Small offices and plant rooms without a server rack need one machine for files, databases, virtual machines and inference. The product is a dual-processor tower server that stands on the floor and is managed over the network. A separate side cover and air shroud close it in use; both are outside this work, so it is designed with that side open.

It must take:
- two 150 W processors (77.5 x 56.5 land grid) and sixteen DDR5 modules
- eight 3.5 inch drives, 147 x 101.6 x 26.1 mm, with a storage controller, and one 5.25 inch drive
- four half-height PCIe cards and one OCP 3.0 network card
- two double-width 200 W graphics cards, 303 mm long with their extenders
- two CRPS supplies, 185 x 73.5 x 40 mm

Staff without training replace drives, fans and supplies. Technicians change everything else with the power off.

| Need | Target or limit |
|---|---|
| Volume | 20,000 a year |
| Length, height | 800 mm, 520 mm at most |
| Width | 240 mm at most; 330 mm across the feet in use |
| Mass, fully fitted | 35 kg at most |
| Stability | stays upright when tilted 10° sideways |
| Power | full load of 1,200 W at 230 V with one supply dead |
| Cooling | inlet air up to 35 °C, leaving at most 15 K warmer at full load, also with one fan stopped |
| Replacing drives, fans, supplies | by hand, no tools, while running |
| Safety with a fan out | a 12 mm finger probe touches no moving blade |
| Force on each processor | 700 to 1,100 N, set by its socket |

The designer's answer:

Positions are in millimetres: x back from the chassis front, y in from the open side, z up from the ground.

## What 1,200 W asks for

The loads add up to 300 W for processors, 400 W for graphics, 192 W for fans, 96 W for memory, 72 W for drives, 60 W for cards and about 55 W for the rest: 1,175 W. One 1,400 W supply carries that alone.

At 35 °C, air takes 1,200 / (1.146 x 1,006 x 15) = 0.069 m³/s, about 70 l/s. That flow must pass drives, processors and cards in one straight line, so the machine is laid out front to rear: door, drives, fans, processors and memory, card slots. The system board stands upright against the far wall, and its sockets and slots face the open side.

## Choices that fix the layout

| Choice | Taken | Alternative | Why it loses |
|---|---|---|---|
| Drives | one column of eight, 33 apart, 264 high | two columns of four | 2 x 109.6 = 219 wide; it could fit in 240, but the whole body, now 200 wide, would grow by 20 or more |
| Fans | four rows of two in series | one row of four | saves 51 of length, but a stopped fan leaves a quarter of the wall open for air to run back |
| Fan cage | lifts out whole | riveted in | 8 of the 17 system board screws lie under it |
| Supplies | side by side above the board | stacked | 41 higher, and some 90 beside the stack stays empty |
| Graphics cards | on a riser in a steel tray | in slots on the system board | two cards of about 1 kg each would hang from the board |

## Fans that anyone can change

Each row needs 70 / 4 = 17.5 l/s. A 92 x 38 fan rated at 130 CFM gives 61 l/s in free air, which leaves a margin for back pressure and for a stopped partner.

A module is 49.4 x 98.9 in a pocket of 50 x 99.4, so the walls align it to within 0.3 a side. Its plug sits 20 off centre. Turned round, the module stops on the cage floor instead of reaching the header. A sprung latch enters a window in the divider or cage end. Slots 8 wide in all three cross walls are meant to keep a finger from the fan that still runs.

To free the board, two levers release the cage. Each lever's spiral hook rises 6.5 over 48°, or 7.8 per radian. With the hand about 78 from the pivot, this multiplies its force by ten before friction. The force that eight plugs need together has still to be measured. Foam under the cage and behind the board holds back air that would return to the front.

## Drives and supplies

The carrier tray slides between lanced ledges. Closing its handle levers the drive into the backplane, and a torsion spring throws the handle open once its pawl is pressed.

Each supply has 0.3 of play a side and 0.5 in height. A tab in the roof stops its nose, and the orange latch catches behind the rear panel.

## Pressing the processors evenly

Tightening torque is a poor measure of contact force. Four shoulder screws therefore bottom on posts, and springs alone set the force. A spring of 2 wire, 10.6 outside, has a rate of about 64 N/mm. Fitted at 16 from a free length of 19.4, four give 4 x 64 x 3.4 = 870 N.

A copper base spreads the heat into two U-shaped heat pipes, whose four legs rise through 37 aluminium fins.

## Carrying the 12 V

Cables feed graphics, riser and drives from the distribution board. Two copper bars take the rest to the system board. They are sized for 90 A: 90 / (15 x 2.5) = 2.4 A/mm² in the full section, and 90 / ((15 - 5.4) x 2.5) = 3.75 A/mm² beside the clinch-nut hole, a short stretch at the joint.

Together the supplies can drive 2 x 1,400 / 12 = 233 A into a fault, far more than the bars are sized for, and the cables are thinner still. The distribution board therefore has a fuse ahead of the bars and of each power cable. At full load the bars carry 300 + 192 + 96 + 60 + 55 = 703 W, or 59 A, which is 73 % of their 80 A fuse. The most that a cable carries is one graphics card's 200 / 12 = 16.7 A, 67 % of its 25 A fuse. Each cable has three 12 V wires of 0.8 mm², so that 25 A is 8.3 A a wire.

## Materials and processes at 20,000 a year

Galvanised sheet needs no paint, and riveting spares the zinc that welding would burn. I keep the sheet at 1 mm. The main faces come to about 0.73 m², or 0.73 x 7.85 = 5.7 kg; 1.5 mm would add nearly 3 kg. Beads stiffen floor and board wall.

| Pieces | Material | Process and what it asks |
|---|---|---|
| Panels, cages, steel trays, guides | galvanised steel, 1 mm | pierced, formed, blanked, folded; one thickness, reliefs at bends, edges broken where hands reach, except on several pieces that must still get this, among them carrier trays and the fan cage's ends, dividers and middle wall |
| Backplates, bolsters | galvanised steel, 3 and 1.5 mm | blanked flat |
| Door, feet, fan housings, levers, latches, storage controller's tray, other mouldings | PC-ABS V0 | injection moulded; even walls, draft, rounded inside corners |
| Sink base | copper | blanked, faced, grooved, drilled, nickel plated |
| Fin stack | aluminium 1050-H14 | stamped zipper fins, nickel plated for solder |
| Sink caps | aluminium 5052-H32 | stamped, anodised |
| Small sinks | aluminium 6063-T6 | extruded, sawn, two of the three milled, anodised; constant section |
| Bus bars | copper | stamped, tinned, insulated except at the contacts |
| Tilt wires; springs | stainless 304; spring steels | bent or coiled |
| Insulating films; baffles | PC V0; foam | cut with steel-rule dies |
| Boards | FR4 | laminated, drilled, plated, reflowed |

Drives, supplies, fans, processors, memory, cards, heat pipes, connectors, fuses, lock and fasteners are bought.

Colour guides service: orange on fans and supplies that come out live, blue on cage levers and card retainers.

## Building from the floor up

1. Rivet the lower guide, board wall and bay walls to the floor, and the slot panel to the board wall.
2. Rivet the supply cage, media cage and upper guide into the roof. Fit the roof, then the front and rear panels.
3. Fit the distribution board, feet, backplane, cage plate, storage controller and optical drive.
4. Screw in the system board and bus bars, then the riser and graphics cards.
5. Clip each processor to its sink and run the pair down; add memory and cards.
6. Lower the fan cage, close its levers and insert the fans.
7. Slide in drives and supplies, hang the door, and screw on the top cover, which holds the upper door pin.

The distribution board's screws stay reachable through holes in the roof, under the top cover.

## Check against the brief

| Target | Verdict |
|---|---|
| 20,000 a year | not shown: dies for the sheet parts and moulds for the plastic ones suit it, but cycle times for 8 x 20,000 = 160,000 carriers and as many fan housings have to be worked out |
| Length 800, height 520 | met: 713 from door to supply handles; 464 |
| Width 240; 330 across feet | met: 210 with feet folded; 294 with them out |
| 35 kg | to be tested; estimate 30 kg |
| 10° sideways | met by geometry: the outer pads stand at y = -18.5 and 218.5. A centre of mass 300 high moves 300 x tan 10° = 53, so it may lie anywhere from y = 35 to 165; drives, fans and supplies centre at 104 to 113 |
| 1,200 W on one supply | met: 1,400 W |
| 15 K rise at 35 °C, one fan stopped | to be tested, with fan grilles, shroud and side cover fitted |
| Drives, fans, supplies by hand while running | met, with spare drives supplied in their carriers, since mounting a bare one takes a screwdriver: each has its own catch and pulls out along one line; drives need the door's key first, and fans need the side cover off, and how long the machine can run so at full load has to be measured before release |
| 12 mm probe | to be tested for the fans that still run, at the finger notches in the housings and at the 8 wide wall slots, which the probe's tapered tip can enter; missed for the pulled fan, which coasts to a stop with its blades open. Before release each module must get a grille on both faces of its fan, with gaps that stop this tip short of the blades; what that costs in air has to be measured. The model doesn't have these grilles yet |
| 700 to 1,100 N | met at nominal only, 870 N; 0.7 less compression brings it under 700, so the tolerances of spring and stack have to be added up, then tested |
| Parts it must take | met: all are drawn in place, at the brief's sizes |
| Other changes, power off | met: screws, pins and clips, not rivets, hold boards, cards, processors and memory |
| Managed over the network | missed so far: network jacks are drawn, but the system board must still get a management controller |

Trade-offs and open points:
- Cooling depends on the shroud and side cover. With them off, air escapes at the open side.
- Both supplies feed one distribution board, one main fuse and one pair of bars, so a fault there stops the machine. With one supply dead, the other's 1,400 / 12 = 117 A is only 1.5 times the main fuse's rating, and the fuse may take minutes to open. The supply's own current limit has to act first, which is to be tested. It lies above 117 A, so for lesser overloads the board must also get a sensor that shuts the supplies down when the bars pass 90 A; the model lacks it.
- The system board's memory channels and fast lanes are still to be routed, and will probably need more than eight layers.
- The fan latch bends 1.5 about 16 from its root as it enters. With a 2 thick leaf that is 3 x 2 x 1.5 / (2 x 16²) = 1.8 % strain, which is high for PC-ABS. The leaf must get thinner before release: 1.5 thick gives 1.3 %. It then needs a life test.

design.py (build123d, millimetres) builds the pieces and their assembly, and ends with product, the parts list, where each made piece names the folder of its shop programs. Its other words: bodies: what moves as one, the first standing still; joins: how the copies of a body hold; joints: a tree, each at 0 in the pose drawn; after: joints that move first; holds_by: the pair that keeps a setting, or hand, or load; stops: copies that meet at the end of a range; springs: their two ends; cables: drawn only; order: each copy with the way it comes from, and how far; show: about six seconds of the product at work; comes_out: pulls right out; limbs: a latch, tab or flap that bends as part of its piece; yearly: how many are made in a year; spec: the ratings, loads, sizes and flows of such a product; turn: leaves its place by turning; tools: tool points with their payload. Part 1 of 3:

FILE: design.py
"""Dual-socket tower server with its side cover off: x from the front to the rear, y from the open side in, z up."""
import math

from build123d import *


# Sheet metal; the place of a sheet is its middle plane
T = 1
H = T / 2
BEND = 1.5 * T  # middle radius of a bend
RELIEF = BEND + H  # a free edge stands so far behind the flange beside it
EDGE = 0.2  # break of the cut edges that a hand meets; a panel is blanked without it, then brushed
FLANGE, LAP = 15, 8  # width of a riveted flange, and its line of rivets
RIVET_HOLE, CLEAR, M3, COLLAR = 3.3, 3.4, 3, 1.1
M3_POST, M4_POST, M4_CLINCH, M6_CLINCH = 4.2, 7.1, 5.4, 8.7  # holes for clinch standoffs and nuts
VENT, VENT_PITCH = 5, 6.6
LANCE, FILM = 6.5, 0.25
DRAFT = 0.6
BLEND, RIB_BLEND = 1, 0.5  # inside radii of mouldings with walls of 2, and at the roots of their ribs

# Chassis
LENGTH = 653
FRONT, REAR, NEAR, WALL, FLOOR, ROOF, TOP = 0.5, 652.5, 0.5, 199.5, 18.5, 460.5, 463.5
INNER = WALL - T  # flanges that lie on the board wall
SLOT_WALL, LEDGE = 633, 74
DOOR_PIN, DOOR_SWING = (-9.5, 193.5), 138
DOOR_OUTSIDE = [(-5, 0, 200, 19.5, 462), (-15, 2, 198, 21.5, 451), (-28, 10, 190, 40, 424)]  # x, and the edges there
DOOR_INSIDE = [(-5, 2.6, 197.4, 22.1, 458.3), (-14, 4.4, 195.6, 24, 448.4), (-25.5, 11.5, 188.5, 41, 423.2)]
LOCK, MAGNET = (-24, 100, 345), (20, 371)
BUTTON = (0, 150, 350)
FOOT_OFFSET, FOOT_PIP, PAD_X = 12, 14, (-38, 14)
FEET = [(160.5, 19.5, 0, 1), (489, 19.5, 180, -1), (160.5, 180.5, 0, -1), (489, 180.5, 180, 1)]  # pivot, heading, way of swing
HUB, HUB_BORE = 3.5, 4.5  # of feet and levers
BEAD = 4  # depth of the beads that stiffen floor and board wall
WALL_BEADS = [(228, 24, 34, 239, 444), (274, 24, 34, 135, 343, 444), (349, 44, 34, 226, 417), (408, 44, 34, 135, 343), (558, 48, 34, 113, 321, 400)]  # middle, width, staggered ends

# Drive cage
BAY_Y, BAY_HALF, BAY_PITCH = 112, 54.8, 33
BAYS = [50 + BAY_PITCH * i for i in range(8)]
BAY_END, PLATE_Y = 161.5, 25.5
PLATE_TABS = [(52.5, 63.5), (157.5, 169.5), (271, 280), (325.5, 355)]
DRIVE = (147, 101.6, 26.1)  # 3.5 inch, SFF-8301
DRIVE_X, TRAY_HALF = 11, 51.4
DRIVE_SCREWS = [DRIVE_X + DRIVE[0] - 28.5 - 101.6 * i for i in (0, 1)]
DRIVE_SCREW_Z = T + 6.35
SAS_Y, SAS_Z = BAY_Y - 20.7, T + 3.5  # SFF-8323
TRAY_FACE, HANDLE_STOP = 9.5, 149
HANDLE_PIN, HANDLE_Z, HANDLE_SWING, PAWL_ROOT, PAWL_SWING = (-10, 159), 10.4, 57, (-1.5, 63), 5
COIL_WIRE, COIL_R, COIL_PITCH, COIL_TURN, COIL_Z, COIL_LEG = 0.8, 4.1, 0.9, 1230, 5.6, 18  # the handle's torsion spring
COIL_END = math.radians(180 - COIL_TURN)
COIL_REACH = (TRAY_FACE - H - HANDLE_PIN[0] - (COIL_R + COIL_WIRE / 2) * math.cos(COIL_END)) / math.sin(COIL_END)  # its leg to the tray's face
BACKPLANE_X, BOARD_T = BAY_END + H, 2
RAID_Y, RAID_CARD_Y = BAY_Y - BAY_HALF - H, 48
RAID_SCREWS = [(79.5, 184), (79.5, 124.5)]
RAID_CARD_SCREWS = [(100.5, 175.5), (100.5, 89)]
BATTERY, BATTERY_CLIP = (57.3, 93.7, 51.3, 102.7, 0, 9), (72, 82)
RAID_SINK_AT, RAID_SINK, RAID_PINS = (123.5, 131.5), (53, 38), [(-14, -24), (16, 28)]  # length, fins
MEDIA_Y, MEDIA_FAR, MEDIA_Z = 20.5, 174.5, 383.5
MEDIA_HOLES = [(51.4 + u, MEDIA_Z + H + v) for u in (0, 79.25) for v in (10, 21.8)]  # in the drive's side, 47.4 behind its bezel, SFF-8551
LATCH_SCREWS, LATCH_T = [(83.5, 447.5), (83.5, 390)], 3
CATCHES, CATCH_BOSSES = [(110.5, MEDIA_Y - H, 452.5), (350.5, NEAR - H, 451.5)], [(0, 0), (13.5, -9.5)]

# Fan cage
FAN_WALLS, FAN_TOP, FAN_DEPTH, FAN_PITCH, FAN_MIDDLE = (205, 256, 307), 30, 133, 100.4, 234.5
FAN_ROWS = [FAN_MIDDLE + FAN_PITCH * (i - 1.5) for i in range(4)]
FAN_PARTS = [FAN_MIDDLE + FAN_PITCH * (i - 2) for i in range(5)]  # ends and dividers
MODULE = (49.4, 98.9)
FANS = [(x + H + 0.3, FAN_TOP, z) for z in FAN_ROWS for x in FAN_WALLS[:2]]
FAN_Y, FAN_HOLES, MODULE_WALL = 83, 82.5, 2  # 92 mm fan
PLUG, PLUG_Z = (8, 14), -20  # off centre, so that a module that is turned round stops on the cage's floor
MARKER = (3.5, 60, 2.4)  # place, length, width
LATCH_ROOT, LATCH_SWING = (26, 48.1), 6
DIVIDER_TABS, MIDDLE_TABS, HALF_LAP = (40, 135), (90, 145), 100
LEVER_PIVOT, CAM_PIN, CAM_DRAW, LEVER_PIP, LEVER_SWING = (262, 42), 15, 6.5, 8, 75
LEVER_LIFT, DETENT, DETENT_ROOT, DETENT_SWING = 0.7, (-49, -2.25), -31, 3.5
CAM_AT, CAM_D = (LEVER_PIVOT[0], LEVER_PIVOT[1] + CAM_PIN), 4
GUIDE_X, GUIDE_STUDS = 235, (90, 145)
FOAM, BAFFLE_X, BAFFLE_T = [(193, 106), (193, 345.5)], 241, 10

# System board and what stands on it, as x and z
BOARD, BOARD_Y = (196, 631, 20.5, 400), 186
BOARD_SCREWS = [(204, 44), (204, 234.5), (204, 390), (298, 160), (298, 335), (470, 390), (600, 390), (590, 62), (593, 277.5), (500.5, 234.5), (524.5, 134.5),
                (300, 60), (300, 205), (300, 292), (378.5, 332), (440, 332), (455.5, 50)]
BOARD_RESTS = [(x, z) for (x, *_), rows in zip(WALL_BEADS, [(115, 215, 315)] * 2 + [(47, 177, 306)] * 2) for z in rows]  # under the fans and the memory
SHROUD_SCREWS, GRIP_SCREW = [(516, 238.5), (516, 153)], (477.5, 159.5)
SHROUD = [(474, 202.5), (529, 154), (629, 154), (629, 241.5), (525, 241.5), (525, 191), (492, 191), (476, 204.8)]
CPUS, SINK_BASE, SINK_SCREW = [(383, 249), (383, 104.6)], (118, 79, 4.7), (51.5, 29)
CONVERTERS, CONVERTER, CONVERTER_SINK = [(x - 80, z) for x, z in CPUS], (19, 26, 7), (28, 17)
LID_Y, GREASE, SPRING = 177, 0.2, (10.6, 2, 16)  # outer diameter, wire, fitted length
BACKPLATE_T, BOLSTER, CARRIER_T = 3, (122, 76, 1.5), 2.6
BACKPLATE_Y = BOARD_Y + BOARD_T + FILM
POST_TOP = LID_Y - (BACKPLATE_Y + BACKPLATE_T - 10)
PIPE, PIPE_D, PIPE_BEND, SINK_HOLE = (27.3, 17.2), 6, 18, 5.3
FIN, FIN_PITCH, FINS, FIN_Y, CAP_T = 0.3, 2.5, 37, 154, 0.8
CAP_Y = FIN_Y - (FINS - 1) * FIN_PITCH - FIN
WIRE_D, WIRE_HOLE, WIRE_HALF, WIRE_BACK, WIRE_LOOP, WIRE_LEG, WIRE_BEND = 1.2, 1.3, 6, 3, 11.5, 14.5, 2.5
DIMM_X, DIMM_PITCH = 378.5, 7.6
DIMMS = [z + s * (6 + i) * DIMM_PITCH for _, z in CPUS for s in (1, -1) for i in range(4)]
CARDS, CARD_X, CARD_Y, SLOT_X = (305.5, 248, 110, 26), SLOT_WALL - H, BOARD_Y - 3.4, -89.5
BRACKET = (120, 18.42, 0.86)  # PCIe, full height
TAB_Y, BRACKET_Z, RETAINER_X = 109.1, 7.4, 645.5
CHIPSET, CHIPSET_SINK, CHIPSET_PINS = (533, 71), (57, 23), [(-23, 23), (23, -23)]
RIB, RIB_PITCH, RIB_H, RIB_BASE = 1, 2.5, 8, 2.5  # extruded sinks
JACKS, JACK_X, NIC_Z, CELL = (96, 75.5, 58), 606, 198, (478.5, 221.5)
NIC_EDGE, NIC_SCREW = (-22, 32.5), (BOARD_Y - 8, NIC_Z - 44.5)  # OCP NIC 3.0
RAILS, RAIL_PEG, RAIL_PEGS = [(582, NIC_Z + s * 39.4) for s in (-1, 1)], 2.4, (-35, 35)
CLIPS = [(177, 116), (177, 220)]
LANE_SOCKETS = [(462.5, 282.4, 0), (462.5, 262.7, 0), (462.5, 117.5, 180), (462.5, 98.6, 180)]  # and the way each is turned
MODULE_CARD, BRACKET_SCREW, VGA, USB_Z = (554, 141), (488, 36), (626, 282.5), 139.5
# Headers that cables plug into, on their boards
HEADERS = {"button": (201, 360), "optical": (202, 335), "backplane": (201, 305), "RAID": (203, 120), "intrusion": (322, 392), "supplies": (446, 392), "riser": [(445, 350), (445, 375)]}
BACK_HEADERS = {"power": (-150, 335), "signals": (-128, 322), "optical": (-128, 342), "lanes": (-78, 323), "RAID": (-78, 341)}
HEADER_H, LANES_H = {2: 6.5, 3: 9.9, 4.2: 12.8}, 6  # by pitch
RISER_HEADERS = {"lanes": [(470, 338), (470, 378.5)], "power": (470, 358)}  # on its back
PDB_HEADERS = {"graphics": [(421, 42), (421, 68)], "backplane": (421, 94), "riser": (421, 118), "signals": (412, 153)}
PDB_FUSES, BAR_FUSE = [(421, y - 12.5) for _, y in (*PDB_HEADERS["graphics"], PDB_HEADERS["backplane"], PDB_HEADERS["riser"])], (435, 160)

# Graphics riser
RISER_Z, RISER_TOP, RISER_WALL, RISER_LEDGE = 324.5, 437.5, 630, 15.5
GPU_X, GPU_Y, SLOT_PITCH = RISER_WALL - H, RISER_LEDGE - H + TAB_Y, 20.32
GPUS = [331.6 + 2 * SLOT_PITCH * i for i in (0, 1)]
RISER_BOARD_Y, RISER_T = GPU_Y + 3.4, 1.6
RISER_Y = RISER_BOARD_Y + RISER_T + 10 - H
RISER_SCREWS = [(x, z) for x in (490, 603) for z in (352, 392)]
ARM_X, ARM_Y, ARM_Z, ARM_CLIP = (317, 329), RISER_LEDGE - T, 420.5, (323.5, 335)
HANGER_X, HANGER_Y, TONGUE = 330.5, (17, 50), 20  # the guide that carries the cards' front ends
HANGER_SCREW = (HANGER_X + LAP, sum(HANGER_Y) / 2)

# Supplies
PSU = (185, 73.5, 40)  # common redundant supply
PSU_Z, PSUS, PSU_LATCH_Z, PSU_LEAF, PSU_SWING = 419.5, (22, 112), 19.5, 30, 3.5
PSU_X, INLET = LENGTH - PSU[0], (PSU[0] - 20, PSU[0], 43, 71, 10, 30)
PSU_EDGE, PSU_PLAY = 5, 0.4  # its card edge begins so far from each side; play between stop and latch
PSU_GAP, PSU_MIDDLE, PARTITION_X = 0.3, (sum(PSUS) + PSU[1]) / 2, (480, 637)  # play at each side of a supply; the partition between the two
PDB_Z, PDB_SCREWS = PSU_Z + 3, [(438.5, y) for y in (28, 62, 103.5, 186)]
BARS, BAR, BAR_Y, BAR_Z = (400, 422), (15, 2.5), 173, 388

X, Y, Z = Vector(1, 0, 0), Vector(0, 1, 0), Vector(0, 0, 1)
CORNERS = [(1, 1), (-1, 1), (1, -1), (-1, -1)]
SINK_SCREWS, PIPE_ENDS = ([(u * x, v * y) for u, v in CORNERS] for x, y in (SINK_SCREW, PIPE))
WIRE_HOLES = [(u + s * WIRE_HALF, v - math.copysign(WIRE_BACK, v)) for u, v in SINK_SCREWS for s in (-1, 1)]
SINK_HOLES, PIN_HOLES = [(x + u, z + v) for x, z in CPUS for u, v in SINK_SCREWS], [(CHIPSET[0] + u, CHIPSET[1] + v) for u, v in CHIPSET_PINS]
RAIL_HOLES = [(x + u, z) for x, z in RAILS for u in RAIL_PEGS]
FAN_HEADERS = [(x + MODULE[0] / 2, z + PLUG_Z) for x, _, z in FANS]
BAY_LAPS = {"Near bay wall": BAY_Y - BAY_HALF - LAP, "Far bay wall": BAY_Y + BAY_HALF + LAP}
GUIDE_RIVETS = [(GUIDE_X + s * (15 + LAP), y) for s in (-1, 1) for y in (85, 148)]
CAGE_RIVETS = [(x, y) for x in (FAN_WALLS[0] - LAP, FAN_WALLS[2] + LAP) for y in (65, 115)]

# Seams: (sheet under the head, sheet behind it): the way the heads face, and the places where the two sheets meet
RIVETS = {
    ("Floor", "Lower guide"): (-Z, [(x, y, FLOOR + H) for x, y in GUIDE_RIVETS]),
    ("Board wall", "Floor"): (Y, [(x, WALL - H, FLOOR + LAP) for x in (30, 230, 430, 610)]),
    ("Board wall", "Slot panel"): (Y, [(SLOT_WALL - LAP, WALL - H, z) for z in (60, 300)]),
    **{("Floor", name): (-Z, [(x, y, FLOOR + H) for x in (35, 90)]) for name, y in BAY_LAPS.items()},
    ("Roof", "Upper guide"): (Z, [(x, y, ROOF - H) for x, y in GUIDE_RIVETS]),
    ("Roof", "Media cage"): (Z, [(x, y, ROOF - H) for x in (60, 118) for y in (MEDIA_Y + LAP, MEDIA_FAR - LAP)]),
    ("Supply cage", "Supply partition"): (-Z, [(x, PSU_MIDDLE, PSU_Z) for x in (PARTITION_X[0] + 20, PARTITION_X[1] - 20)]),
    ("Roof", "Supply cage"): (Z, [(x, PSUS[0] - PSU_GAP - H - LAP, ROOF - H) for x in (450, 615)]),
    ("Board wall", "Roof"): (Y, [(x, WALL - H, ROOF - LAP) for x in (30, 230, 430, 610)]),
    ("Board wall", "Supply cage"): (Y, [(x, WALL - H, PSU_Z - H - LAP) for x in (450, 615)]),
    ("Board wall", "Front panel"): (Y, [(FRONT + LAP, WALL - H, z) for z in (60, 240, 420)]),
    ("Floor", "Front panel"): (-Z, [(FRONT + LAP, y, FLOOR + H) for y in (25, 112)]),
    ("Roof", "Front panel"): (Z, [(FRONT + LAP, y, ROOF - H) for y in (40, 150)]),
    **{("Front panel", name): (-X, [(FRONT + H, y, z) for z in (36, 368)]) for name, y in BAY_LAPS.items()},
    ("Board wall", "Rear panel"): (Y, [(REAR - LAP, WALL - H, z) for z in (60, 240, 390)]),
    ("Floor", "Rear panel"): (-Z, [(REAR - LAP, y, FLOOR + H) for y in (30, 170)]),
    ("Roof", "Rear panel"): (Z, [(REAR - LAP, y, ROOF - H) for y in (12, PSU_MIDDLE)]),
    ("Rear panel", "Slot panel"): (X, [(REAR - H, LEDGE - LAP, z) for z in (75, 185, 285)]),
    ("Cage strip", "Cage plate"): (-Y, [(x, PLATE_Y - H, z) for x, z in ((155, 373), (152, 276), (154, 50.5))]),
    ("Cage plate", "Near bay wall"): (X, [(BAY_END + H, PLATE_Y + LAP + 1, z) for z in (70, 195, 350)]),
    ("Riser tray", "Riser bracket"): (Y, [(RISER_WALL - LAP, RISER_Y - H, z) for z in (345, 395)]),
    ("Riser tray", "Card guide"): (-Z, [(HANGER_X + LAP, y, RISER_Z + H) for y in (HANGER_Y[0] + LAP, HANGER_Y[1] - LAP)]),
    ("Front panel", "Lock cover"): (-X, [(FRONT + H, LOCK[1] + s * 33, LOCK[2] + 7) for s in (-1, 1)]),
    ("Lower cage end", "Fan walls"): (-Z, [(x, y, FAN_PARTS[0] + H) for x, y in CAGE_RIVETS]),
    ("Upper cage end", "Fan walls"): (Z, [(x, y, FAN_PARTS[4] - H) for x, y in CAGE_RIVETS]),
}
COVER_SCREWS = [(30, 60), (30, 135), (375, 30), (375, 170), (600, 103.7)]
# M3 screws: (piece under the head, piece that is tapped): the way the heads face, the places, the thickness under the head
SCREWS = {
    ("Backplane", "Bay walls"): (X, [(BACKPLANE_X, y, z) for y in BAY_LAPS.values() for z in (60, 182, 304)], BOARD_T),
    ("Media latch", "Media cage"): (-Y, [(x, MEDIA_Y - H, z) for x, z in LATCH_SCREWS], LATCH_T),
    ("Board wall", "Riser tray"): (Y, [(x, WALL - H, RISER_TOP - LAP) for x in (342, 378)], T),
    ("Rear panel", "Riser bracket"): (X, [(REAR - H, RISER_LEDGE + LAP, z) for z in (340, 393)], T),
    ("Holder arm", "Riser tray"): (-Y, [(sum(ARM_X) / 2, RISER_Y - H, ARM_Z + LAP)], T),
    ("Graphics bracket", "Riser bracket"): (-Y, [(RISER_WALL + 5.5, RISER_LEDGE - H, GPUS[0] + SLOT_PITCH * i) for i in range(4)], BRACKET[2]),
    ("Distribution board", "posts"): (Z, [(x, y, PDB_Z) for x, y in PDB_SCREWS], BOARD_T),
    ("System board", "posts"): (-Y, [(x, BOARD_Y + BOARD_T, z) for x, z in BOARD_SCREWS], BOARD_T),
    ("Board fittings", "posts"): (-Y, [(x, BOARD_Y + BOARD_T, z) for x, z in (*SHROUD_SCREWS, GRIP_SCREW)], BOARD_T + 2),
    ("Board bracket", "posts"): (-Y, [(BRACKET_SCREW[0], BOARD_Y + BOARD_T, BRACKET_SCREW[1])], BOARD_T + T),
    ("Riser board", "posts"): (-Y, [(x, RISER_BOARD_Y + RISER_T, z) for x, z in RISER_SCREWS], RISER_T),
}
POSTS = [*BOARD_SCREWS, *SHROUD_SCREWS, GRIP_SCREW, BRACKET_SCREW]
CUT = Mode.SUBTRACT


# ---- Features that the pieces share
def end(x):
    return Plane.YZ.offset(x)


def side(y):
    return Plane.XZ.offset(-y)


def level(z):
    return Plane.XY.offset(z)


def rect(u0, u1, v0, v1, r=0, mode=Mode.ADD):
    """A rectangle between its edges; r rounds it, up to a slot or a circle."""
    w, h = abs(u1 - u0), abs(v1 - v0)
    with Locations(((u0 + u1) / 2, (v0 + v1) / 2)):
        if not r:
            Rectangle(w, h, mode=mode)
        elif 2 * r < min(w, h) - 0.01:
            RectangleRounded(w, h, r, mode=mode)
        elif abs(w - h) < 0.01:
            Circle(w / 2, mode=mode)
        else:
            SlotOverall(max(w, h), min(w, h), rotation=90 * (h > w), mode=mode)


def around(u, v, w, h, r=0):
    return u - w / 2, u + w / 2, v - h / 2, v + h / 2, r


def dot(u, v, d):
    return around(u, v, d, d, d / 2)


def polar(r, angle):
    return r * math.cos(math.radians(angle)), r * math.sin(math.radians(angle))


def rounds(d, places, mode=Mode.ADD):
    with Locations(*places):
        Circle(d / 2, mode=mode)


def outline(*corners, r=0, mode=Mode.ADD):
    with BuildLine() as line:
        FilletPolyline(*corners, radius=r, close=True) if r else Polyline(*corners, close=True)
    make_face(line.edges(), mode=mode)


def block(x0, x1, y0, y1, z0, z1, mode=Mode.ADD):
    with Locations(((x0 + x1) / 2, (y0 + y1) / 2, (z0 + z1) / 2)):
        Box(abs(x1 - x0), abs(y1 - y0), abs(z1 - z0), mode=mode)


def rods(d, way, places, start, stop, mode=Mode.ADD):
    """Cylinders along way, from start to stop beyond each place."""
    with Locations(*[Plane(Vector(p) + way * (start + stop) / 2, z_dir=way) for p in places]):
        Cylinder(d / 2, abs(stop - start), mode=mode)


def frustum(plane, *sections, mode=Mode.ADD):
    """A ruled body through rectangles, each given as its place and its edges."""
    faces = []
    for place, *edges in sections:
        with BuildSketch(plane(place)) as section:
            rect(*edges)
        faces.append(section.sketch.face())
    loft(faces, ruled=True, mode=mode)


def blend(part, axis, place, r):
    """Rounds the last feature where it meets the face that lies across axis at place."""
    fillet(part.edges(Select.LAST).filter_by_position(axis, place - 0.01, place + 0.01), r)


def parted(plane, half, *corners):
    """A moulded prism that is parted in plane and has draft both ways."""
    with BuildSketch(plane) as profile:
        outline(*corners)
    for way in (plane.z_dir, -plane.z_dir):
        with BuildPart(mode=Mode.PRIVATE) as prism:
            extrude(profile.sketch, amount=half, dir=way)
            draft([wall for wall in prism.faces() if abs(wall.normal_at().dot(way)) < 0.5], Plane(plane.origin, z_dir=way), DRAFT)
        add(prism)


def folded(plane, path, start, stop, t=T):
    """A sheet bent along path, from start to stop along the bends."""
    with BuildSketch(plane(start)) as section:
        with BuildLine():
            FilletPolyline(*path, radius=1.5 * t)
        trace(line_width=t)
    extrude(section.sketch, amount=abs(stop - start), dir=(plane(stop).origin - plane(start).origin).normalized())


def sheet(t=T):
    extrude(amount=t / 2, both=True)


def pierce(plane, *windows, t=T):
    with BuildSketch(plane) as cuts:
        for window in windows:
            rect(*window)
    extrude(cuts.sketch, amount=0.6 * t, both=True, mode=CUT)


def break_edges(panel, size):
    """Breaks the cut edges that a sheet has so far."""
    normals = {}
    for face in panel.faces():
        for edge in face.edges():
            if not math.isclose(edge.length, T):
                normals.setdefault(edge, []).append(face.normal_at(edge @ 0.5))
    if size:
        chamfer([edge for edge, pair in normals.items() if abs(pair[0].dot(pair[-1])) < 0.1], size)

def vents(x, *fields, edge=0):
    """Fields of square holes in a sheet across x: first y, first z, columns, rows."""
    with BuildPart(mode=Mode.PRIVATE) as vent:
        Box(2 * T, VENT, VENT)
        for way in (X, -X) if edge else ():
            with BuildSketch(Plane(way * (H - edge), x_dir=Y, z_dir=way)):
                Rectangle(VENT, VENT)
            extrude(amount=2 * edge, taper=-45)
    with Locations(*[(x, y + VENT_PITCH * i, z + VENT_PITCH * j) for y, z, m, n in fields for i in range(m) for j in range(n)]):
        add(vent.part, mode=CUT)


def emboss(plane, h, *bases):
    """Ribs and dimples with walls at 45 degrees, h along the plane's normal."""
    way = math.copysign(1, h)
    for face, mode in ((H, Mode.ADD), (-H, CUT)):
        with BuildSketch(plane.offset(way * face)) as base:
            for edges in bases:
                rect(*edges)
        extrude(base.sketch, amount=abs(h), dir=plane.z_dir * way, taper=45, mode=mode)


def lances(roots, up, back, width, length=LANCE):
    """Tabs that stand up from their roots and leave an opening toward back."""
    places = [Plane(root, x_dir=back, z_dir=up) for root in roots]
    with Locations(*places):
        Box(length, width, 2 * T, align=(Align.MIN, Align.CENTER, Align.CENTER), mode=CUT)
    with Locations(*[place.offset((length - H) / 2) for place in places]):
        Box(T, width, length + H)


def collars(way, places):
    """Tapped M3 collars behind the face that looks along way."""
    rods(M3 + T, way, places, 0, -T - COLLAR)
    rods(M3, way, places, 0, -T - COLLAR, CUT)

def seams(*names):
    """The rivet holes, screw holes and collars of a sheet."""
    for pair, (way, places) in RIVETS.items():
        if set(pair) & set(names):
            rods(RIVET_HOLE, way, places, -T, T, CUT)
    for (clear, tapped), (way, places, _) in SCREWS.items():
        if clear in names:
            rods(CLEAR, way, places, 0, T, CUT)
        if tapped in names:
            collars(way, places)


# ---- Chassis
def door_ear(z, y):  # a gusset for a pin of the door
    with BuildSketch(level(z)) as ear:
        outline((4, y - 48), (4, y), (DOOR_PIN[0] - 6.5, y), (DOOR_PIN[0] - 6.5, y - 14), r=2)
        rounds(13, [DOOR_PIN])
    extrude(ear.sketch, amount=H, both=True)


def make_floor(edge=EDGE):
    with BuildPart() as floor:
        folded(end, [(NEAR + RELIEF, FLOOR), (INNER, FLOOR), (INNER, FLOOR + FLANGE)], 0, LENGTH)
        folded(end, [(NEAR, 24), (NEAR, FLOOR), (9, FLOOR)], 9.5, LENGTH)
        with BuildSketch(side(NEAR)):  # the rim that takes the side cover
            rect(9.5, 27.5, 22, 52.5, 3)
            rect(9.5, LENGTH, 22, 32)
            for x0, x1 in ((130.5, 155), (168, 318), (354, 378), (393, 416.5), (571, 594.5), (610, 632)):
                rect(x0, x1, 25.5, 35, 1, CUT)
            for x in (51.5, 321.5, 453, 523.5):  # spring fingers
                outline((x, 36), (x, 24.8), (x + 28, 24.8), (x + 28, 36), r=[0, 3, 0.5, 0], mode=CUT)
                rect(x + 2, x + 31, 25.8, 32, 1.5)
        sheet()
        emboss(side(NEAR), 0.6, *[dot(x + 5.5, 28.9, 3.4) for x in (51.5, 321.5, 453, 523.5)], dot(22.5, 48, 4.5), (18.5, 23, 26, 40, 2.25),
               *[around(x, 27.5, 7, 6, 1.5) for x in (161.5, 385.5, 602)])
        emboss(level(FLOOR), BEAD, (325, 530, 39, 55, 7), (423, 628, 58, 74, 7))  # these carry the rear foot
        door_ear(FLOOR, DOOR_PIN[1] + 2)
        break_edges(floor, edge)
        with BuildSketch(level(FLOOR)):
            rounds(M3_POST, [DOOR_PIN, *[foot[:2] for foot in FEET]])
            rounds(M6_CLINCH, [CAM_AT])
            for x, y, heading, way in FEET:  # these stop the feet
                SlotArc(Edge.make_circle(FOOT_PIP, Plane((x, y, 0)), *sorted((heading, heading + 90 * way))), 4.2)
        extrude(amount=T, both=True, mode=CUT)
        seams("Floor")
    return floor.part


def make_roof(edge=EDGE):
    fingers = (433, 483.5, 534)
    with BuildPart() as roof:
        folded(end, [(NEAR + RELIEF, ROOF), (INNER, ROOF), (INNER, ROOF - FLANGE)], 0, LENGTH)
        folded(end, [(NEAR, 450), (NEAR, ROOF), (9, ROOF)], 130.5, LENGTH)
        with BuildSketch(side(NEAR)):  # the rail that takes the side cover
            outline((130.5, 456), (130.5, 443.5), (319, 443.5), (324, 439), (355, 439), (358, 432), (378, 432), (385, 439), (LENGTH, 439), (LENGTH, 456), r=2)
            for x in fingers:
                rect(x, x + 28, 444.5, 453, 1.5, CUT)
                rect(x + 2, x + 30, 446.2, 451.3, 1.5)
            rect(335.5, 343.5, 441, 447, 0.5, CUT)  # intrusion switch
        sheet()
        break_edges(roof, edge)
        emboss(side(NEAR), 0.6, *[dot(x + 5, 448.75, 3.2) for x in fingers], dot(647, 444.5, 5))
        emboss(side(NEAR), 1, dot(400.5, 445.5, 7.5), dot(590, 445.5, 7.5))
        collars(-Y, [Vector(CATCHES[1]) + (u, 0, v) for u, v in CATCH_BOSSES])
        collars(Z, [(x, y, ROOF + H) for x, y in COVER_SCREWS])
        pierce(level(ROOF), dot(*CAM_AT, M6_CLINCH), dot(*HANGER_SCREW, CLEAR))
        pierce(level(ROOF), *[dot(*place, 10) for place in (*PDB_SCREWS, *[(x, BAR_Y) for x in BARS])])  # for a driver, under the top cover
        # These stop a supply's nose, and the card edge of one that is upside down
        lances([(PSU_X - PSU_PLAY - H, y + PSU[1] / 2, ROOF) for y in PSUS], -Z, -X, 30, 11.5)
        seams("Roof")
    return roof.part


def make_top_cover(edge=EDGE):
    with BuildPart() as cover:
        folded(end, [(NEAR - T, TOP - 4.5), (NEAR - T, TOP), (WALL + T, TOP), (WALL + T, TOP - 4.5)], -3, 650)
        door_ear(TOP, DOOR_PIN[1] + 2)
        break_edges(cover, edge)
        emboss(level(TOP), ROOF + T - TOP, *[dot(x, y, 13) for x, y in COVER_SCREWS])
        pierce(level(TOP), dot(*DOOR_PIN, M3_POST))
        pierce(level(ROOF + T), *[dot(x, y, CLEAR) for x, y in COVER_SCREWS])
    return cover.part


def make_board_wall(edge=EDGE):
    with BuildPart() as wall:
        with BuildSketch(side(WALL)):
            rect(0, LENGTH, FLOOR - H, ROOF + H, 2)
        sheet()
        break_edges(wall, edge)
        pierce(side(WALL), *[dot(*place, M3_POST) for place in POSTS])
        emboss(side(WALL), BEAD, *[(x - w / 2, x + w / 2, low + 2, high - 2, 8) for x, w, *ends in WALL_BEADS for low, high in zip(ends, ends[1:])])
        seams("Board wall")
    return wall.part


def make_insulator():  # on the wall, where the cables run
    with BuildPart() as film:
        with BuildSketch(side(WALL - H)):
            rect(130, 213, 35, 444, 2)
            rounds(7, [(x, z) for x, z in POSTS if x < 213], CUT)
        extrude(amount=FILM)
    return film.part


def make_front_panel(edge=EDGE):
    with BuildPart() as panel:
        block(FRONT - H, FRONT + H, NEAR + RELIEF, INNER - RELIEF, FLOOR + T + RELIEF, ROOF - T - RELIEF)
        folded(level, [(9, NEAR), (FRONT, NEAR), (FRONT, 9)], 27.5, ROOF - T - RELIEF)
        folded(level, [(FRONT, 190), (FRONT, INNER), (FRONT + FLANGE, INNER)], 36, 443)
        folded(side, [(FRONT + FLANGE, FLOOR + T), (FRONT, FLOOR + T), (FRONT, ROOF - T), (FRONT + FLANGE, ROOF - T)], 5, 194)
        with BuildSketch(side(NEAR)):
            for x, z0, z1 in ((15, 344, 358), (14, 281.5, 313), (14, 156, 187.5), (18, 65.5, 91)):
                rect(6, x, z0, z1, 2)
        sheet()
        pierce(side(NEAR), *[around(5.6, z, 2.6, 11, 0.5) for z in (298, 251, 193.5, 139, 82)], dot(5.8, 330.5, 2.5), dot(5.8, 317.5, 2.5))
        emboss(side(NEAR), 0.5, *[around(5.6, z, 4, h, 2) for z, h in ((350, 25), (232, 21), (111, 29), (275.5, 4))])
        pierce(end(FRONT), (BAY_Y - BAY_HALF + H, BAY_Y + BAY_HALF - H, BAYS[0] - 0.5, BAYS[-1] + BAY_PITCH, 0.5),
               (MEDIA_Y + 3.7, MEDIA_FAR - 3.7, MEDIA_Z, MEDIA_Z + 42.1, 0.5), (LOCK[1] - 25, LOCK[1] + 10, LOCK[2] - 10, LOCK[2] + 20, 3), dot(*BUTTON[1:], 7.1),
               *[(PLATE_Y - 0.7, PLATE_Y + 0.7, z0 - 0.3, z1 + 0.3) for z0, z1 in PLATE_TABS])
        break_edges(panel, edge)
        seams("Front panel")
        vents(FRONT, (12, 55, 2, 40), (32, 55, 4, 40), (171.5, 55, 4, 40), (31.5, 432, 21, 4))
    return panel.part


def make_lock_cover():  # shuts the shield behind the lock's cam
    _, y, z = LOCK
    with BuildPart() as cover:
        with BuildSketch(end(FRONT + T)):
            rect(y - 40, y + 40, z - 18, z + 32, 3)
        sheet()
        emboss(end(FRONT + T), BEAD, (y - 27, y + 27, z - 12, z + 27, 6))
        seams("Lock cover")
    return cover.part


def make_rear_panel(edge=EDGE):
    with BuildPart() as panel:
        block(REAR - H, REAR + H, NEAR + RELIEF, INNER - RELIEF, FLOOR + T + RELIEF, ROOF - T - RELIEF)
        folded(level, [(646, NEAR), (REAR, NEAR), (REAR, 9)], 38.5, 437)
        folded(level, [(REAR, 190), (REAR, INNER), (REAR - FLANGE, INNER)], 36, 402)
        folded(side, [(REAR - FLANGE, FLOOR + T), (REAR, FLOOR + T), (REAR, 30)], 5, 194)
        for y0, y1 in ((5, PSUS[0] - PSU_GAP), (PSUS[0] + PSU[1] + PSU_GAP, PSUS[1] - PSU_GAP)):
            folded(side, [(REAR - FLANGE, ROOF - T), (REAR, ROOF - T), (REAR, 450)], y0, y1)
        with BuildSketch(side(NEAR)):
            for z0, z1 in ((413, 437), (295.5, 323), (188, 269), (87, 148.5), (43, 60)):
                rect(639, 650.5, z0, z1, 3.5)
        sheet()
        emboss(side(NEAR), 0.5, *[around(645.5, z, 5.5, 22, 2.75) for z in (309.5, 225, 119)])
        pierce(end(REAR), (LEDGE + 2, 190, 26, 321, 2), (RISER_LEDGE + FLANGE + 1, 128, 328, 408, 2), *[(y - PSU_GAP, y + PSU[1] + PSU_GAP, PSU_Z - 0.1, ROOF) for y in PSUS])
        break_edges(panel, edge)
        seams("Rear panel")
        vents(REAR, (9, 42, 8, 42), (144, 332, 7, 11), edge=edge)
    return panel.part


def make_slot_panel(edge=EDGE):
    with BuildPart() as panel:
        folded(level, [(REAR - T, LEDGE - FLANGE), (REAR - T, LEDGE), (SLOT_WALL, LEDGE), (SLOT_WALL, INNER - RELIEF)], 21, 322.5)
        folded(level, [(SLOT_WALL, 190), (SLOT_WALL, INNER), (SLOT_WALL - FLANGE, INNER)], 36, 322.5)
        folded(side, [(SLOT_WALL, 315), (SLOT_WALL, 324.5), (REAR - T, 324.5)], LEDGE + 3, INNER - 3)  # shuts the recess
        pierce(side(LEDGE), *[around(RETAINER_X, z + BRACKET_Z, 4.2, 6.4) for z in CARDS])
        emboss(side(LEDGE), 1, dot(641.5, 283.5, 5), dot(641.5, 73, 5), *[dot(640, z - 5.5, 4) for z in CARDS[:3]])
        pierce(end(SLOT_WALL), *[around(128, z + BRACKET_Z, 89, 12, 1) for z in CARDS],  # PCIe windows
               *[around(BOARD_Y - 6.75, z, 14.1, 16) for z in JACKS], around(BOARD_Y - 8, NIC_Z, 13, 77), around(BOARD_Y - 8, USB_Z, 16, 15, 1), around(BOARD_Y - 6.25, VGA[1], 14, 32, 1))
        break_edges(panel, edge)
        collars(X, [(SLOT_WALL + H, *NIC_SCREW)])
        seams("Slot panel")
        vents(SLOT_WALL, (84, 50, 13, 9), (84, 132, 13, 17), (84, 270, 13, 5), edge=edge)
    return panel.part


def make_door():
    x, y, z = LOCK
    with BuildPart() as hollow:
        frustum(end, *DOOR_INSIDE)
        fillet(hollow.edges() - hollow.faces().sort_by(Axis.X)[-1].edges(), 2 * BLEND)
        for z0, z1 in ((10, 27), (450, 470)):  # knuckles
            frustum(end, (-5, DOOR_PIN[1] - 4.5, 205, z0, z1), (-20, DOOR_PIN[1] - 4.8, 205, z0 - 0.3, z1 + 0.3), mode=CUT)
    with BuildPart() as door:
        frustum(end, *DOOR_OUTSIDE)
        add(hollow, mode=CUT)
        rods(7, Z, [(*DOOR_PIN, 0)], FLOOR + H, 22)
        rods(HUB_BORE, Z, [(*DOOR_PIN, 0)], 18, 28, CUT)
        rods(HUB_BORE, Z, [(*DOOR_PIN, 0)], 449, 464, CUT)
        block(-7.5, -5, 198, 200, 234, 246)  # pad for the gate
        frustum(end, (-26, *dot(*MAGNET, 10.2)), (0, *dot(*MAGNET, 9.6)))  # stops the door and holds its magnet
        blend(door, Axis.X, DOOR_INSIDE[-1][0], BLEND)
        frustum(end, (-25.5, *dot(*MAGNET, 4.9)), (-3.1, *dot(*MAGNET, 5.4)), mode=CUT)
        rods(6.05, X, [(0, *MAGNET)], -3.1, 0, CUT)
        frustum(end, (-26, *dot(y, z, 33)), (x + 2, *dot(y, z, 28)))  # well for the lock
        blend(door, Axis.X, DOOR_INSIDE[-1][0], 2 * BLEND)
        frustum(end, (-28, *dot(y, z, 29)), (x, *dot(y, z, 24)), mode=CUT)
        blend(door, Axis.X, x, 2 * BLEND)
        with BuildSketch(end(x + 1)):
            rect(*dot(y, z, 16.2))
            rect(*around(y, z, 17, 13.7), Mode.INTERSECT)
        extrude(amount=1.5, both=True, mode=CUT)
        with BuildSketch(end(-28)):  # honeycomb
            cells = [(100 + 32 * (i + j % 2 / 2), 66 + 27.7 * j) for j in range(13) for i in range(-2, 3 - j % 2)]
            with Locations(*[cell for cell in cells if math.dist(cell, (y, z)) > 36]):
                RegularPolygon(13.5, 6, major_radius=False, rotation=30)
        extrude(amount=2.5, mode=CUT)
    return door.part


def make_foot():
    with BuildPart() as foot:
        x = -FOOT_OFFSET
        frustum(level, (1, *around(x, 0, 108.5, 49, 6)), (10.5, *around(x, 0, 99, 45, 5)), (18, *around(x, 0, 76, 32, 3)))
        frustum(level, (1, *around(x, 0, 102, 43, 3.5)), (8.6, *around(x, 0, 94, 40, 3)), (15, *around(x, 0, 74.5, 29, 2)), mode=CUT)
        blend(foot, Axis.Z, 15, 1.5 * BLEND)
        for pad in PAD_X:  # sockets for the pads
            frustum(level, (1, *dot(pad, 0, 12)), (15, *dot(pad, 0, 12.4)))
            blend(foot, Axis.Z, 15, BLEND)
            frustum(level, (1, *dot(pad, 0, 8)), (15, *dot(pad, 0, 7.7)), mode=CUT)
            blend(foot, Axis.Z, 15, RIB_BLEND)
        rods(11, Z, [(0, 0, 18)], -HUB, -1)
        blend(foot, Axis.Z, 15, 0.4)
        rods(HUB_BORE, Z, [(0, 0, 18)], -HUB, 0, CUT)
        rods(4, Z, [(FOOT_PIP, 0, 18)], 0, 0.9)
    return foot.part


def make_cover_catch():
    with BuildPart() as catch:
        with BuildSketch(side(0)):
            outline((-4.5, 0), (-4.5, -5), (-6, -5), (-6, -15), (13.5, -15), (13.5, -6.5), (4.5, -6.5), (4.5, 0))
            rounds(9.4, CATCH_BOSSES)
            rect(13.5, 20, -10.3, -8.7)
            rect(12.7, 14.3, -9, -2)
        extrude(amount=2)
        for z in (-7.25, -13.25):
            frustum(side, (-2, *around(0, z, 10.5, 1.5)), (-4.5, *around(0, z, 10.3, 1.3)))
        for u, v in CATCH_BOSSES:
            frustum(side, (-2, *dot(u, v, 8.8)), (-5, *dot(u, v, 8.6)))
            frustum(side, (-2, *dot(u, v, 6.2)), (-5, *dot(u, v, 6.4)), mode=CUT)
            rods(CLEAR, -Y, [(u, 0, v)], 0, 2, CUT)
    return catch.part


# ---- Drive cage
def bay_wall(hand, reach, name):
    y = BAY_Y + hand * BAY_HALF
    with BuildPart() as wall:
        block(12, BAY_END - BEND, y - H, y + H, FLOOR + T + BEND, MEDIA_Z - T)
        folded(end, [(y, 30), (y, FLOOR + T), (y + hand * FLANGE, FLOOR + T)], 20, 150)
        for z0, z1 in ((26, 46), (322, 378)):
            folded(level, [(20, y), (FRONT + T, y), (FRONT + T, y + hand * FLANGE)], z0, z1)
        folded(level, [(150, y), (BAY_END, y), (BAY_END, y + hand * reach)], 36, 378)
        seams(name)
        collars(X, [p for p in SCREWS["Backplane", "Bay walls"][1] if p[1] == BAY_LAPS[name]])
        if hand < 0:
            collars(Y, [(x, y + H, z) for x, z in RAID_SCREWS])
            pierce(side(y), *[dot(45, z, 3.5) for z in (181.5, 123.5, 74)], *[dot(48.5, z, 7) for z in (164.5, 143, 57.5)], dot(57.5, 190, 5), (54.5, 61, 144.5, 184, 3),
                   (110, 121, 291, 304, 1), (15, 62, 222, 240, 1), (108, 150, 318, 370, 5))
        for x, width in ((19, 10), (98, 20), (138, 20)):  # ledges for the carriers
            lances([(x, y, BAYS[0] - H + BAY_PITCH * i) for i in range(len(BAYS) + 1)], -hand * Y, -Z, width)
    return wall.part


def make_near_bay_wall():
    return bay_wall(-1, BAY_Y - BAY_HALF - PLATE_Y - 2, "Near bay wall")


def make_far_bay_wall():
    return bay_wall(1, FLANGE, "Far bay wall")


def make_cage_plate(edge=EDGE):
    face = side(PLATE_Y)
    with BuildPart() as plate:
        folded(level, [(2.5, PLATE_Y), (BAY_END + T, PLATE_Y), (BAY_END + T, PLATE_Y + FLANGE + 1)], 36, MEDIA_Z - T)
        with BuildSketch(face):
            for z0, z1 in PLATE_TABS:
                rect(-10, 6, z0, z1, 2)
            rounds(3.5, [(-6.5, 330.5), (-6.5, 349.5)], CUT)
        sheet()
        emboss(face, -1.5, (15, 102.5, 306, 356, 8))
        emboss(face, -0.8, (22, 103, 286, 296.5, 5), (42, 123.5, 258.5, 269, 5), (42, 52, 271, 284, 2), (93.5, 103, 271, 284, 2))  # one bead in four parts
        emboss(face, 0.8, (95, 129.5, 203, 230, 4), (51.5, 58.5, 372, 380.5, 3.5), (84.5, 91.5, 372, 380.5, 3.5), (23.5, 30, 260.5, 264.5, 2),
               (33.5, 42.5, 376.5, 380.5, 1.5), (134, 141, 376.5, 380.5, 1.5))
        pierce(face, (26, 131, 42, 200.5, 3), (120, 142, 42, 65, 2), (113.5, 123.5, 336.5, 366.5, 1), (113.5, 123.5, 292, 307.5, 1), (21.5, 64.5, 238, 247, 1), (85, 129.5, 238, 247, 1),
               *[dot(137, z, 3.5) for z in (370, 277, 211, 136, 87)], dot(103.5, 370, 6), dot(120, 372, 3.5), dot(25, 277, 4), dot(28.5, 253.5, 4), dot(100.5, 251, 3.5),
               dot(43, 221, 6), dot(85, 277, 5.5), (13, 15.5, 256, 261))
        pierce(side(PLATE_Y + 1.5), *[dot(x, z, 3.5) for x in (26, 90.5) for z in (346, 316.5)])
        pierce(side(PLATE_Y - 0.8), dot(100, 218.5, 4.5))
        break_edges(plate, edge)
        seams("Cage plate")
    return plate.part


def make_cage_strip(edge=EDGE):
    with BuildPart() as strip:
        with BuildSketch(side(PLATE_Y - T)):
            outline((142, 36), (162, 36), (162, 211.5), (171, 213), (185.5, 229), (185.5, 242), (171, 258), (162, 259.5), (162, 372), (176, 372), (176, 412), (165, 412),
                    (165, 381), (142, 381), r=1.4)
            rounds(5.5, [(170.5, 241), (170.5, 230.5)], CUT)
            rounds(7, [(176.5, 235.7)], CUT)
            rounds(2, [(168, 380)], CUT)
            for z in (332, 107.5):
                rect(152, 170, z - 4.5, z + 4.5, 4.5, CUT)
        sheet()
        emboss(side(PLATE_Y - T), 0.5, (144.5, 159.5, 203, 266, 1.5))
        break_edges(strip, edge)
        seams("Cage strip")
    return strip.part


def make_media_cage(edge=EDGE):
    face = side(MEDIA_Y)
    with BuildPart() as cage:
        folded(end, [(MEDIA_Y, 420), (MEDIA_Y, MEDIA_Z), (MEDIA_FAR, MEDIA_Z), (MEDIA_FAR, ROOF - T - RELIEF)], 2.5, 163.5)
        with BuildSketch(face):
            outline((2.5, 400), (163.5, 400), (163.5, 426.5), (142, 426.5), (142, 445), (128, 445), (128, ROOF - T - RELIEF), (2.5, ROOF - T - RELIEF), r=[0.5, 0.5, 6, 1, 1, 1, 0, 0.5])
        sheet()
        folded(side, [(155, MEDIA_Z), (166, MEDIA_Z), (166, MEDIA_Z + 10)], 78, 108)  # stops the drive
        for y, way in ((MEDIA_Y, 1), (MEDIA_FAR, -1)):
            folded(end, [(y, 450), (y, ROOF - T), (y + way * FLANGE, ROOF - T)], 20, 128)
            emboss(side(y), -3 * way, (42, 66, 408, 420, 4), (78, 130, 408, 420, 4))  # these guide the drive
        emboss(face, 0.8, *[dot(x, z, 5) for x, z in ((12, 434.5), (88.5, 434.5), (115, 434.5))], (68.5, 77, 439, 442.5, 1.5), (133.5, 159, 387, 420, 5))
        pierce(side(MEDIA_Y - 0.8), dot(138.5, 414.5, 4), dot(152, 392, 4))
        pierce(face, (42.5, 60, 453.5, 456, 1.25), (92.5, 106, 453.5, 456, 1.25), (23.5, 30.5, 444, 450, 2), dot(25, 440, 3))
        pierce(face, (7, 21.5, 443.5, 451, 1), (13, 26, 411, 418, 2), (6, 27, 390.5, 399.5, 1), (21, 26, 402.5, 408.5, 1), (38, 46, 392, 398, 1), around(*MEDIA_HOLES[0], 5.2, 5.2, 1))
        break_edges(cage, edge)
        collars(-Y, [Vector(CATCHES[0]) + (u, 0, v) for u, v in CATCH_BOSSES])
        seams("Media cage")
    return cage.part

def make_media_latch():
    with BuildPart() as latch:
        with BuildSketch(side(MEDIA_Y - H)):
            rect(32.5, 36.5, 385.5, 451)
            rect(32.5, 84, 445, 451)
            rect(26, 84, 385.5, 392.5)
            rect(26, 36.5, 385.5, 419)
            rect(21, 54, 391, 404.5)
            rect(21, 26, 398, 405, mode=CUT)
            rect(37, 49, 392.5, 400.5, 1, CUT)
            rect(34, 44, 411, 425.5, 2)
            rounds(9, LATCH_SCREWS)
            rounds(CLEAR, LATCH_SCREWS, CUT)
        extrude(amount=LATCH_T)
        frustum(side, (MEDIA_Y - 2, 35, 38, 411.5, 425), (MEDIA_Y - 10, 35.3, 37.7, 412, 424.5))  # finger tab
        x, z = MEDIA_HOLES[0]  # a peg with a ramp clicks into the drive's screw hole
        frustum(side, (MEDIA_Y - H, *around(x, z, 4.2, 4.2)), (MEDIA_Y + 3.3, *around(x, z, 4, 4)))
        rods(2.3, Y, [(x, MEDIA_Y, z)], 3.3, 5.5)
        with BuildSketch(level(z)):
            outline((x - 1.5, MEDIA_Y + 3.5), (x + 1.5, MEDIA_Y + 5.7), (x - 1.5, MEDIA_Y + 5.7))
        extrude(amount=2, both=True, mode=CUT)
    return latch.part

def make_carrier_tray():
    near, far, top = BAY_Y - TRAY_HALF, BAY_Y + TRAY_HALF, BAY_PITCH - T - 0.4
    with BuildPart() as tray:
        folded(end, [(near, top), (near, H), (far - BEND, H)], 13, 152)
        folded(end, [(far - 9, H), (far, H), (far, top)], 13, 152)
        folded(side, [(16, H), (TRAY_FACE, H), (TRAY_FACE, top)], 63, 138)  # the face, in two leaves, shuts the bay
        folded(level, [(16, far), (TRAY_FACE, far), (TRAY_FACE, 139)], 5, top)
        with BuildSketch(level(H)):
            outline((16, 140), (16, far - 3), (HANDLE_PIN[0], far - 3), (HANDLE_PIN[0] - 4, 156), (-4, 140))
            rounds(12, [HANDLE_PIN])
            rounds(M3_POST, [HANDLE_PIN], CUT)
        sheet()
        with BuildSketch(side(near)):
            rect(-18.8, 2, 2.5, 19, 1)
            rect(-2, 16, 5, 19)
            rect(-17, -11, HANDLE_Z - 5.3, HANDLE_Z + 5.3, 0.5, CUT)  # the pawl's window
        sheet()
        for y, way in ((near, 1), (far, -1)):
            emboss(side(y), 2.1 * way, (18, 146, 14, 24, 5))  # runners
            pierce(side(y), *[dot(x, DRIVE_SCREW_Z, 3.8) for x in DRIVE_SCREWS])
        lances([(TRAY_FACE, HANDLE_STOP, HANDLE_Z + 1)], -X, Y, 7)  # stops the open handle
        vents(TRAY_FACE, (67.5, 7, 11, 4), (143.5, 20.2, 3, 2))
    return tray.part


def make_carrier_handle():
    (x, y), (root, arm) = HANDLE_PIN, PAWL_ROOT
    back, top = x - COIL_R - COIL_WIRE / 2, 2 * HANDLE_Z - T
    with BuildPart() as handle:
        parted(level(HANDLE_Z), HANDLE_Z - T, (back - 3, y), (back - 3, 68), (root + 3, 68), (root + 3, 71), (back, 71), (back, y))
        frustum(level, (COIL_Z + 0.8, *dot(x, y, 10.4)), (HANDLE_Z, *dot(x, y, 10.5)), (top, *dot(x, y, 10.2)))
        frustum(level, (T, *dot(x, y, 6.8)), (HANDLE_Z, *dot(x, y, 7)))  # the spring's arbor
        parted(level(HANDLE_Z), 3, (x + 3, y - 1.5), (5, 162), (5, 168.5), (2.2, 173.2), (1.2, 173.6), (1.2, 165), (x + 1.5, y + 3))  # the toe draws the drive in by 5.7
        parted(level(HANDLE_Z), 5, (root + 3, 70), (root + 3, arm - 1), (-12, arm - 1), (-16.2, arm - 2.9), (-16.8, arm - 2.9), (-16.8, arm - 1), (-19.3, arm - 1), (-19.3, 57.5),
               (-24.5, 57.5), (-24.5, 59.5), (-21.3, 59.5), (-21.3, arm + 1), (root, arm + 1), (root, 70))  # pawl, with a button that stands proud of the tray
        frustum(level, *[(z, *dot(x, y, HUB_BORE + wider)) for z, wider in ((T, 0.2), (HANDLE_Z, 0), (top, 0.2))], mode=CUT)
    return handle.part


COIL_LOW = COIL_Z - COIL_PITCH * COIL_TURN / 360
COIL_OUT, COIL_WAY = Vector(math.cos(COIL_END), math.sin(COIL_END)) * COIL_R + Z * COIL_LOW, Vector(math.sin(COIL_END), -math.cos(COIL_END))
COIL_TIPS = [COIL_OUT + COIL_WAY * COIL_REACH, Vector(-COIL_R, -COIL_LEG, COIL_Z)]  # on the tray, and on the handle


def make_handle_spring():  # throws the freed handle open
    r = COIL_WIRE / 2
    with BuildPart() as spring:
        rods(2 * (COIL_R + r), Z, [(0, 0, 0)], COIL_LOW - r, COIL_Z + r)
        rods(2 * (COIL_R - r), Z, [(0, 0, 0)], 0, COIL_Z + r, CUT)
        rods(COIL_WIRE - 0.02, COIL_WAY, [COIL_OUT], 0, COIL_REACH)
        rods(COIL_WIRE - 0.02, Y, [COIL_TIPS[1]], 0, COIL_LEG)
    return spring.part


def make_backplane():  # its x is the product's -y
    with BuildPart() as board:
        with BuildSketch():
            rect(-182, -43, 45, 350, 2)
            rounds(3.2, [(-y, z) for _, y, z in SCREWS["Backplane", "Bay walls"][1]], CUT)
            for z in BAYS:
                rect(-158, -66, z + 15, z + 31, 4, CUT)
        extrude(amount=BOARD_T)
    return board.part


CLIP_WALLS = [(BATTERY[0], 1), (BATTERY[1], -1)]
CLIP_WINDOWS = [[(y, x - s * back, x + s * u, BATTERY_CLIP[0] - v, BATTERY_CLIP[1] + v) for y, back, u, v in ((RAID_Y, 0.9, 2.4, 0.8), (RAID_Y - 2 - BATTERY[5], 0.2, 1.6, 0.1))]
                for x, s in CLIP_WALLS]  # all four sides lean over 3 degrees, as the mould's halves shut on them


def make_raid_tray():
    with BuildPart() as tray:
        with BuildSketch(side(RAID_Y)):
            outline((66.5, 199), (66.5, 109), (53.5, 109), (53.5, 42.5), (150, 42.5), (150, 199), r=1.5)
        extrude(amount=2)
        top = RAID_Y - 2
        for x, z in RAID_CARD_SCREWS:
            frustum(side, (top, *dot(x, z, 6.4)), (RAID_CARD_Y, *dot(x, z, 6.2)))
            blend(tray, Axis.Y, top, RIB_BLEND)
        frustum(side, (top, 55, 96, 49, 105, 3), (top - 11, 55.2, 95.8, 49.2, 104.8, 2.8))  # pocket for the battery
        blend(tray, Axis.Y, top, 0.75 * BLEND)
        frustum(side, (top, *BATTERY[:4], 1.2), (top - 11, 57.1, 93.9, 51.1, 102.9, 1.4), mode=CUT)
        blend(tray, Axis.Y, top, BLEND)
        for (x, s), window in zip(CLIP_WALLS, CLIP_WINDOWS):  # its clips
            frustum(side, (top - BATTERY[5], x - s, x + 0.5 * s, *BATTERY_CLIP), (top - 11, x - s, x - 0.2 * s, *BATTERY_CLIP))
            frustum(side, *window, mode=CUT)
            for z, out in zip(BATTERY_CLIP, (-1, 1)):
                frustum(side, (top, x - 3.5 * s, x + 1.5 * s, z, z + 1.2 * out), (top - 11, x - 3.5 * s, x + 1.5 * s, z - 0.15 * out, z + 1.4 * out), mode=CUT)
        frustum(side, (top, 67.5, 69.3, 109, 198), (top - 6, 67.7, 69.1, 109.2, 197.8))
        blend(tray, Axis.Y, top, RIB_BLEND)
        for x, z in RAID_SCREWS:
            for u in (-7, 15):
                block(x + u - 0.7, x + u + 0.7, top - 3, top, z - 11, z + 11)
                blend(tray, Axis.Y, top, RIB_BLEND)
        rods(4.6, -Y, [(x, RAID_Y, z) for x, z in RAID_SCREWS], 0, 3, CUT)
        rods(2.3, Y, [(x, RAID_CARD_Y, z) for x, z in RAID_CARD_SCREWS], 0, 9, CUT)
    return tray.part


# ---- Fan cage
def guards(x):  # slots that keep a finger from the blades
    with Locations(*[(x, FAN_TOP + FAN_Y, z + 9.8 * i) for z in FAN_ROWS for i in range(-4, 5)]):
        Box(2 * T, 86, 8, mode=CUT)


def cage_wall(x, hand, edge, lip):
    low, high, foot = FAN_PARTS[0] + T, FAN_PARTS[4] - T, FAN_TOP + FAN_DEPTH + H + 0.3
    with BuildPart() as wall:
        block(x - H, x + H, FAN_TOP + H + RELIEF, foot - RELIEF, low + RELIEF, high - RELIEF)
        folded(level, [(x + hand * 4, FAN_TOP + H), (x, FAN_TOP + H), (x, foot), (x - hand * 47, foot)], lip[0][1], lip[-1][1])
        folded(side, [(x + hand * FLANGE, low), (x, low), (x, high), (x + hand * FLANGE, high)], 55, 125)
        with BuildSketch(side(FAN_TOP + H)):
            outline((x + hand * 3, lip[0][1]), *[(x + hand * u, z) for u, z in lip], (x + hand * 3, lip[-1][1]))
            if hand > 0:
                rounds(5, [(x + 6.5, z) for z in (74, 175, 289)], CUT)
        sheet()
        pierce(side(foot), *[around(u, v, PLUG[0] + 3, PLUG[1] + 3, 1) for u, v in FAN_HEADERS[hand > 0::2]])
        guards(x)
        if hand > 0:  # windows through the bend leave the gates of the rear housings free
            with Locations(*[(x, foot, z) for z in FAN_ROWS]):
                Box(8, 8, 12, mode=CUT)
        break_edges(wall, edge)
        seams("Fan walls")
        pierce(end(x), *[around(y, z, 10.3, 1.3) for y in DIVIDER_TABS for z in FAN_PARTS[1:4]])
    return wall.part


def make_front_fan_wall(edge=EDGE):
    return cage_wall(FAN_WALLS[0], -1, edge, [(9, 45), (11, 48), (13.5, 65), (13.5, 408), (11, 424), (9, 427)])


def make_rear_fan_wall(edge=EDGE):
    return cage_wall(FAN_WALLS[2], 1, edge, [(5, 43), (8, 47), (11.7, 63), (11.7, 316), (8.5, 320), (8.5, 420), (6.5, 430), (4.5, 432)])
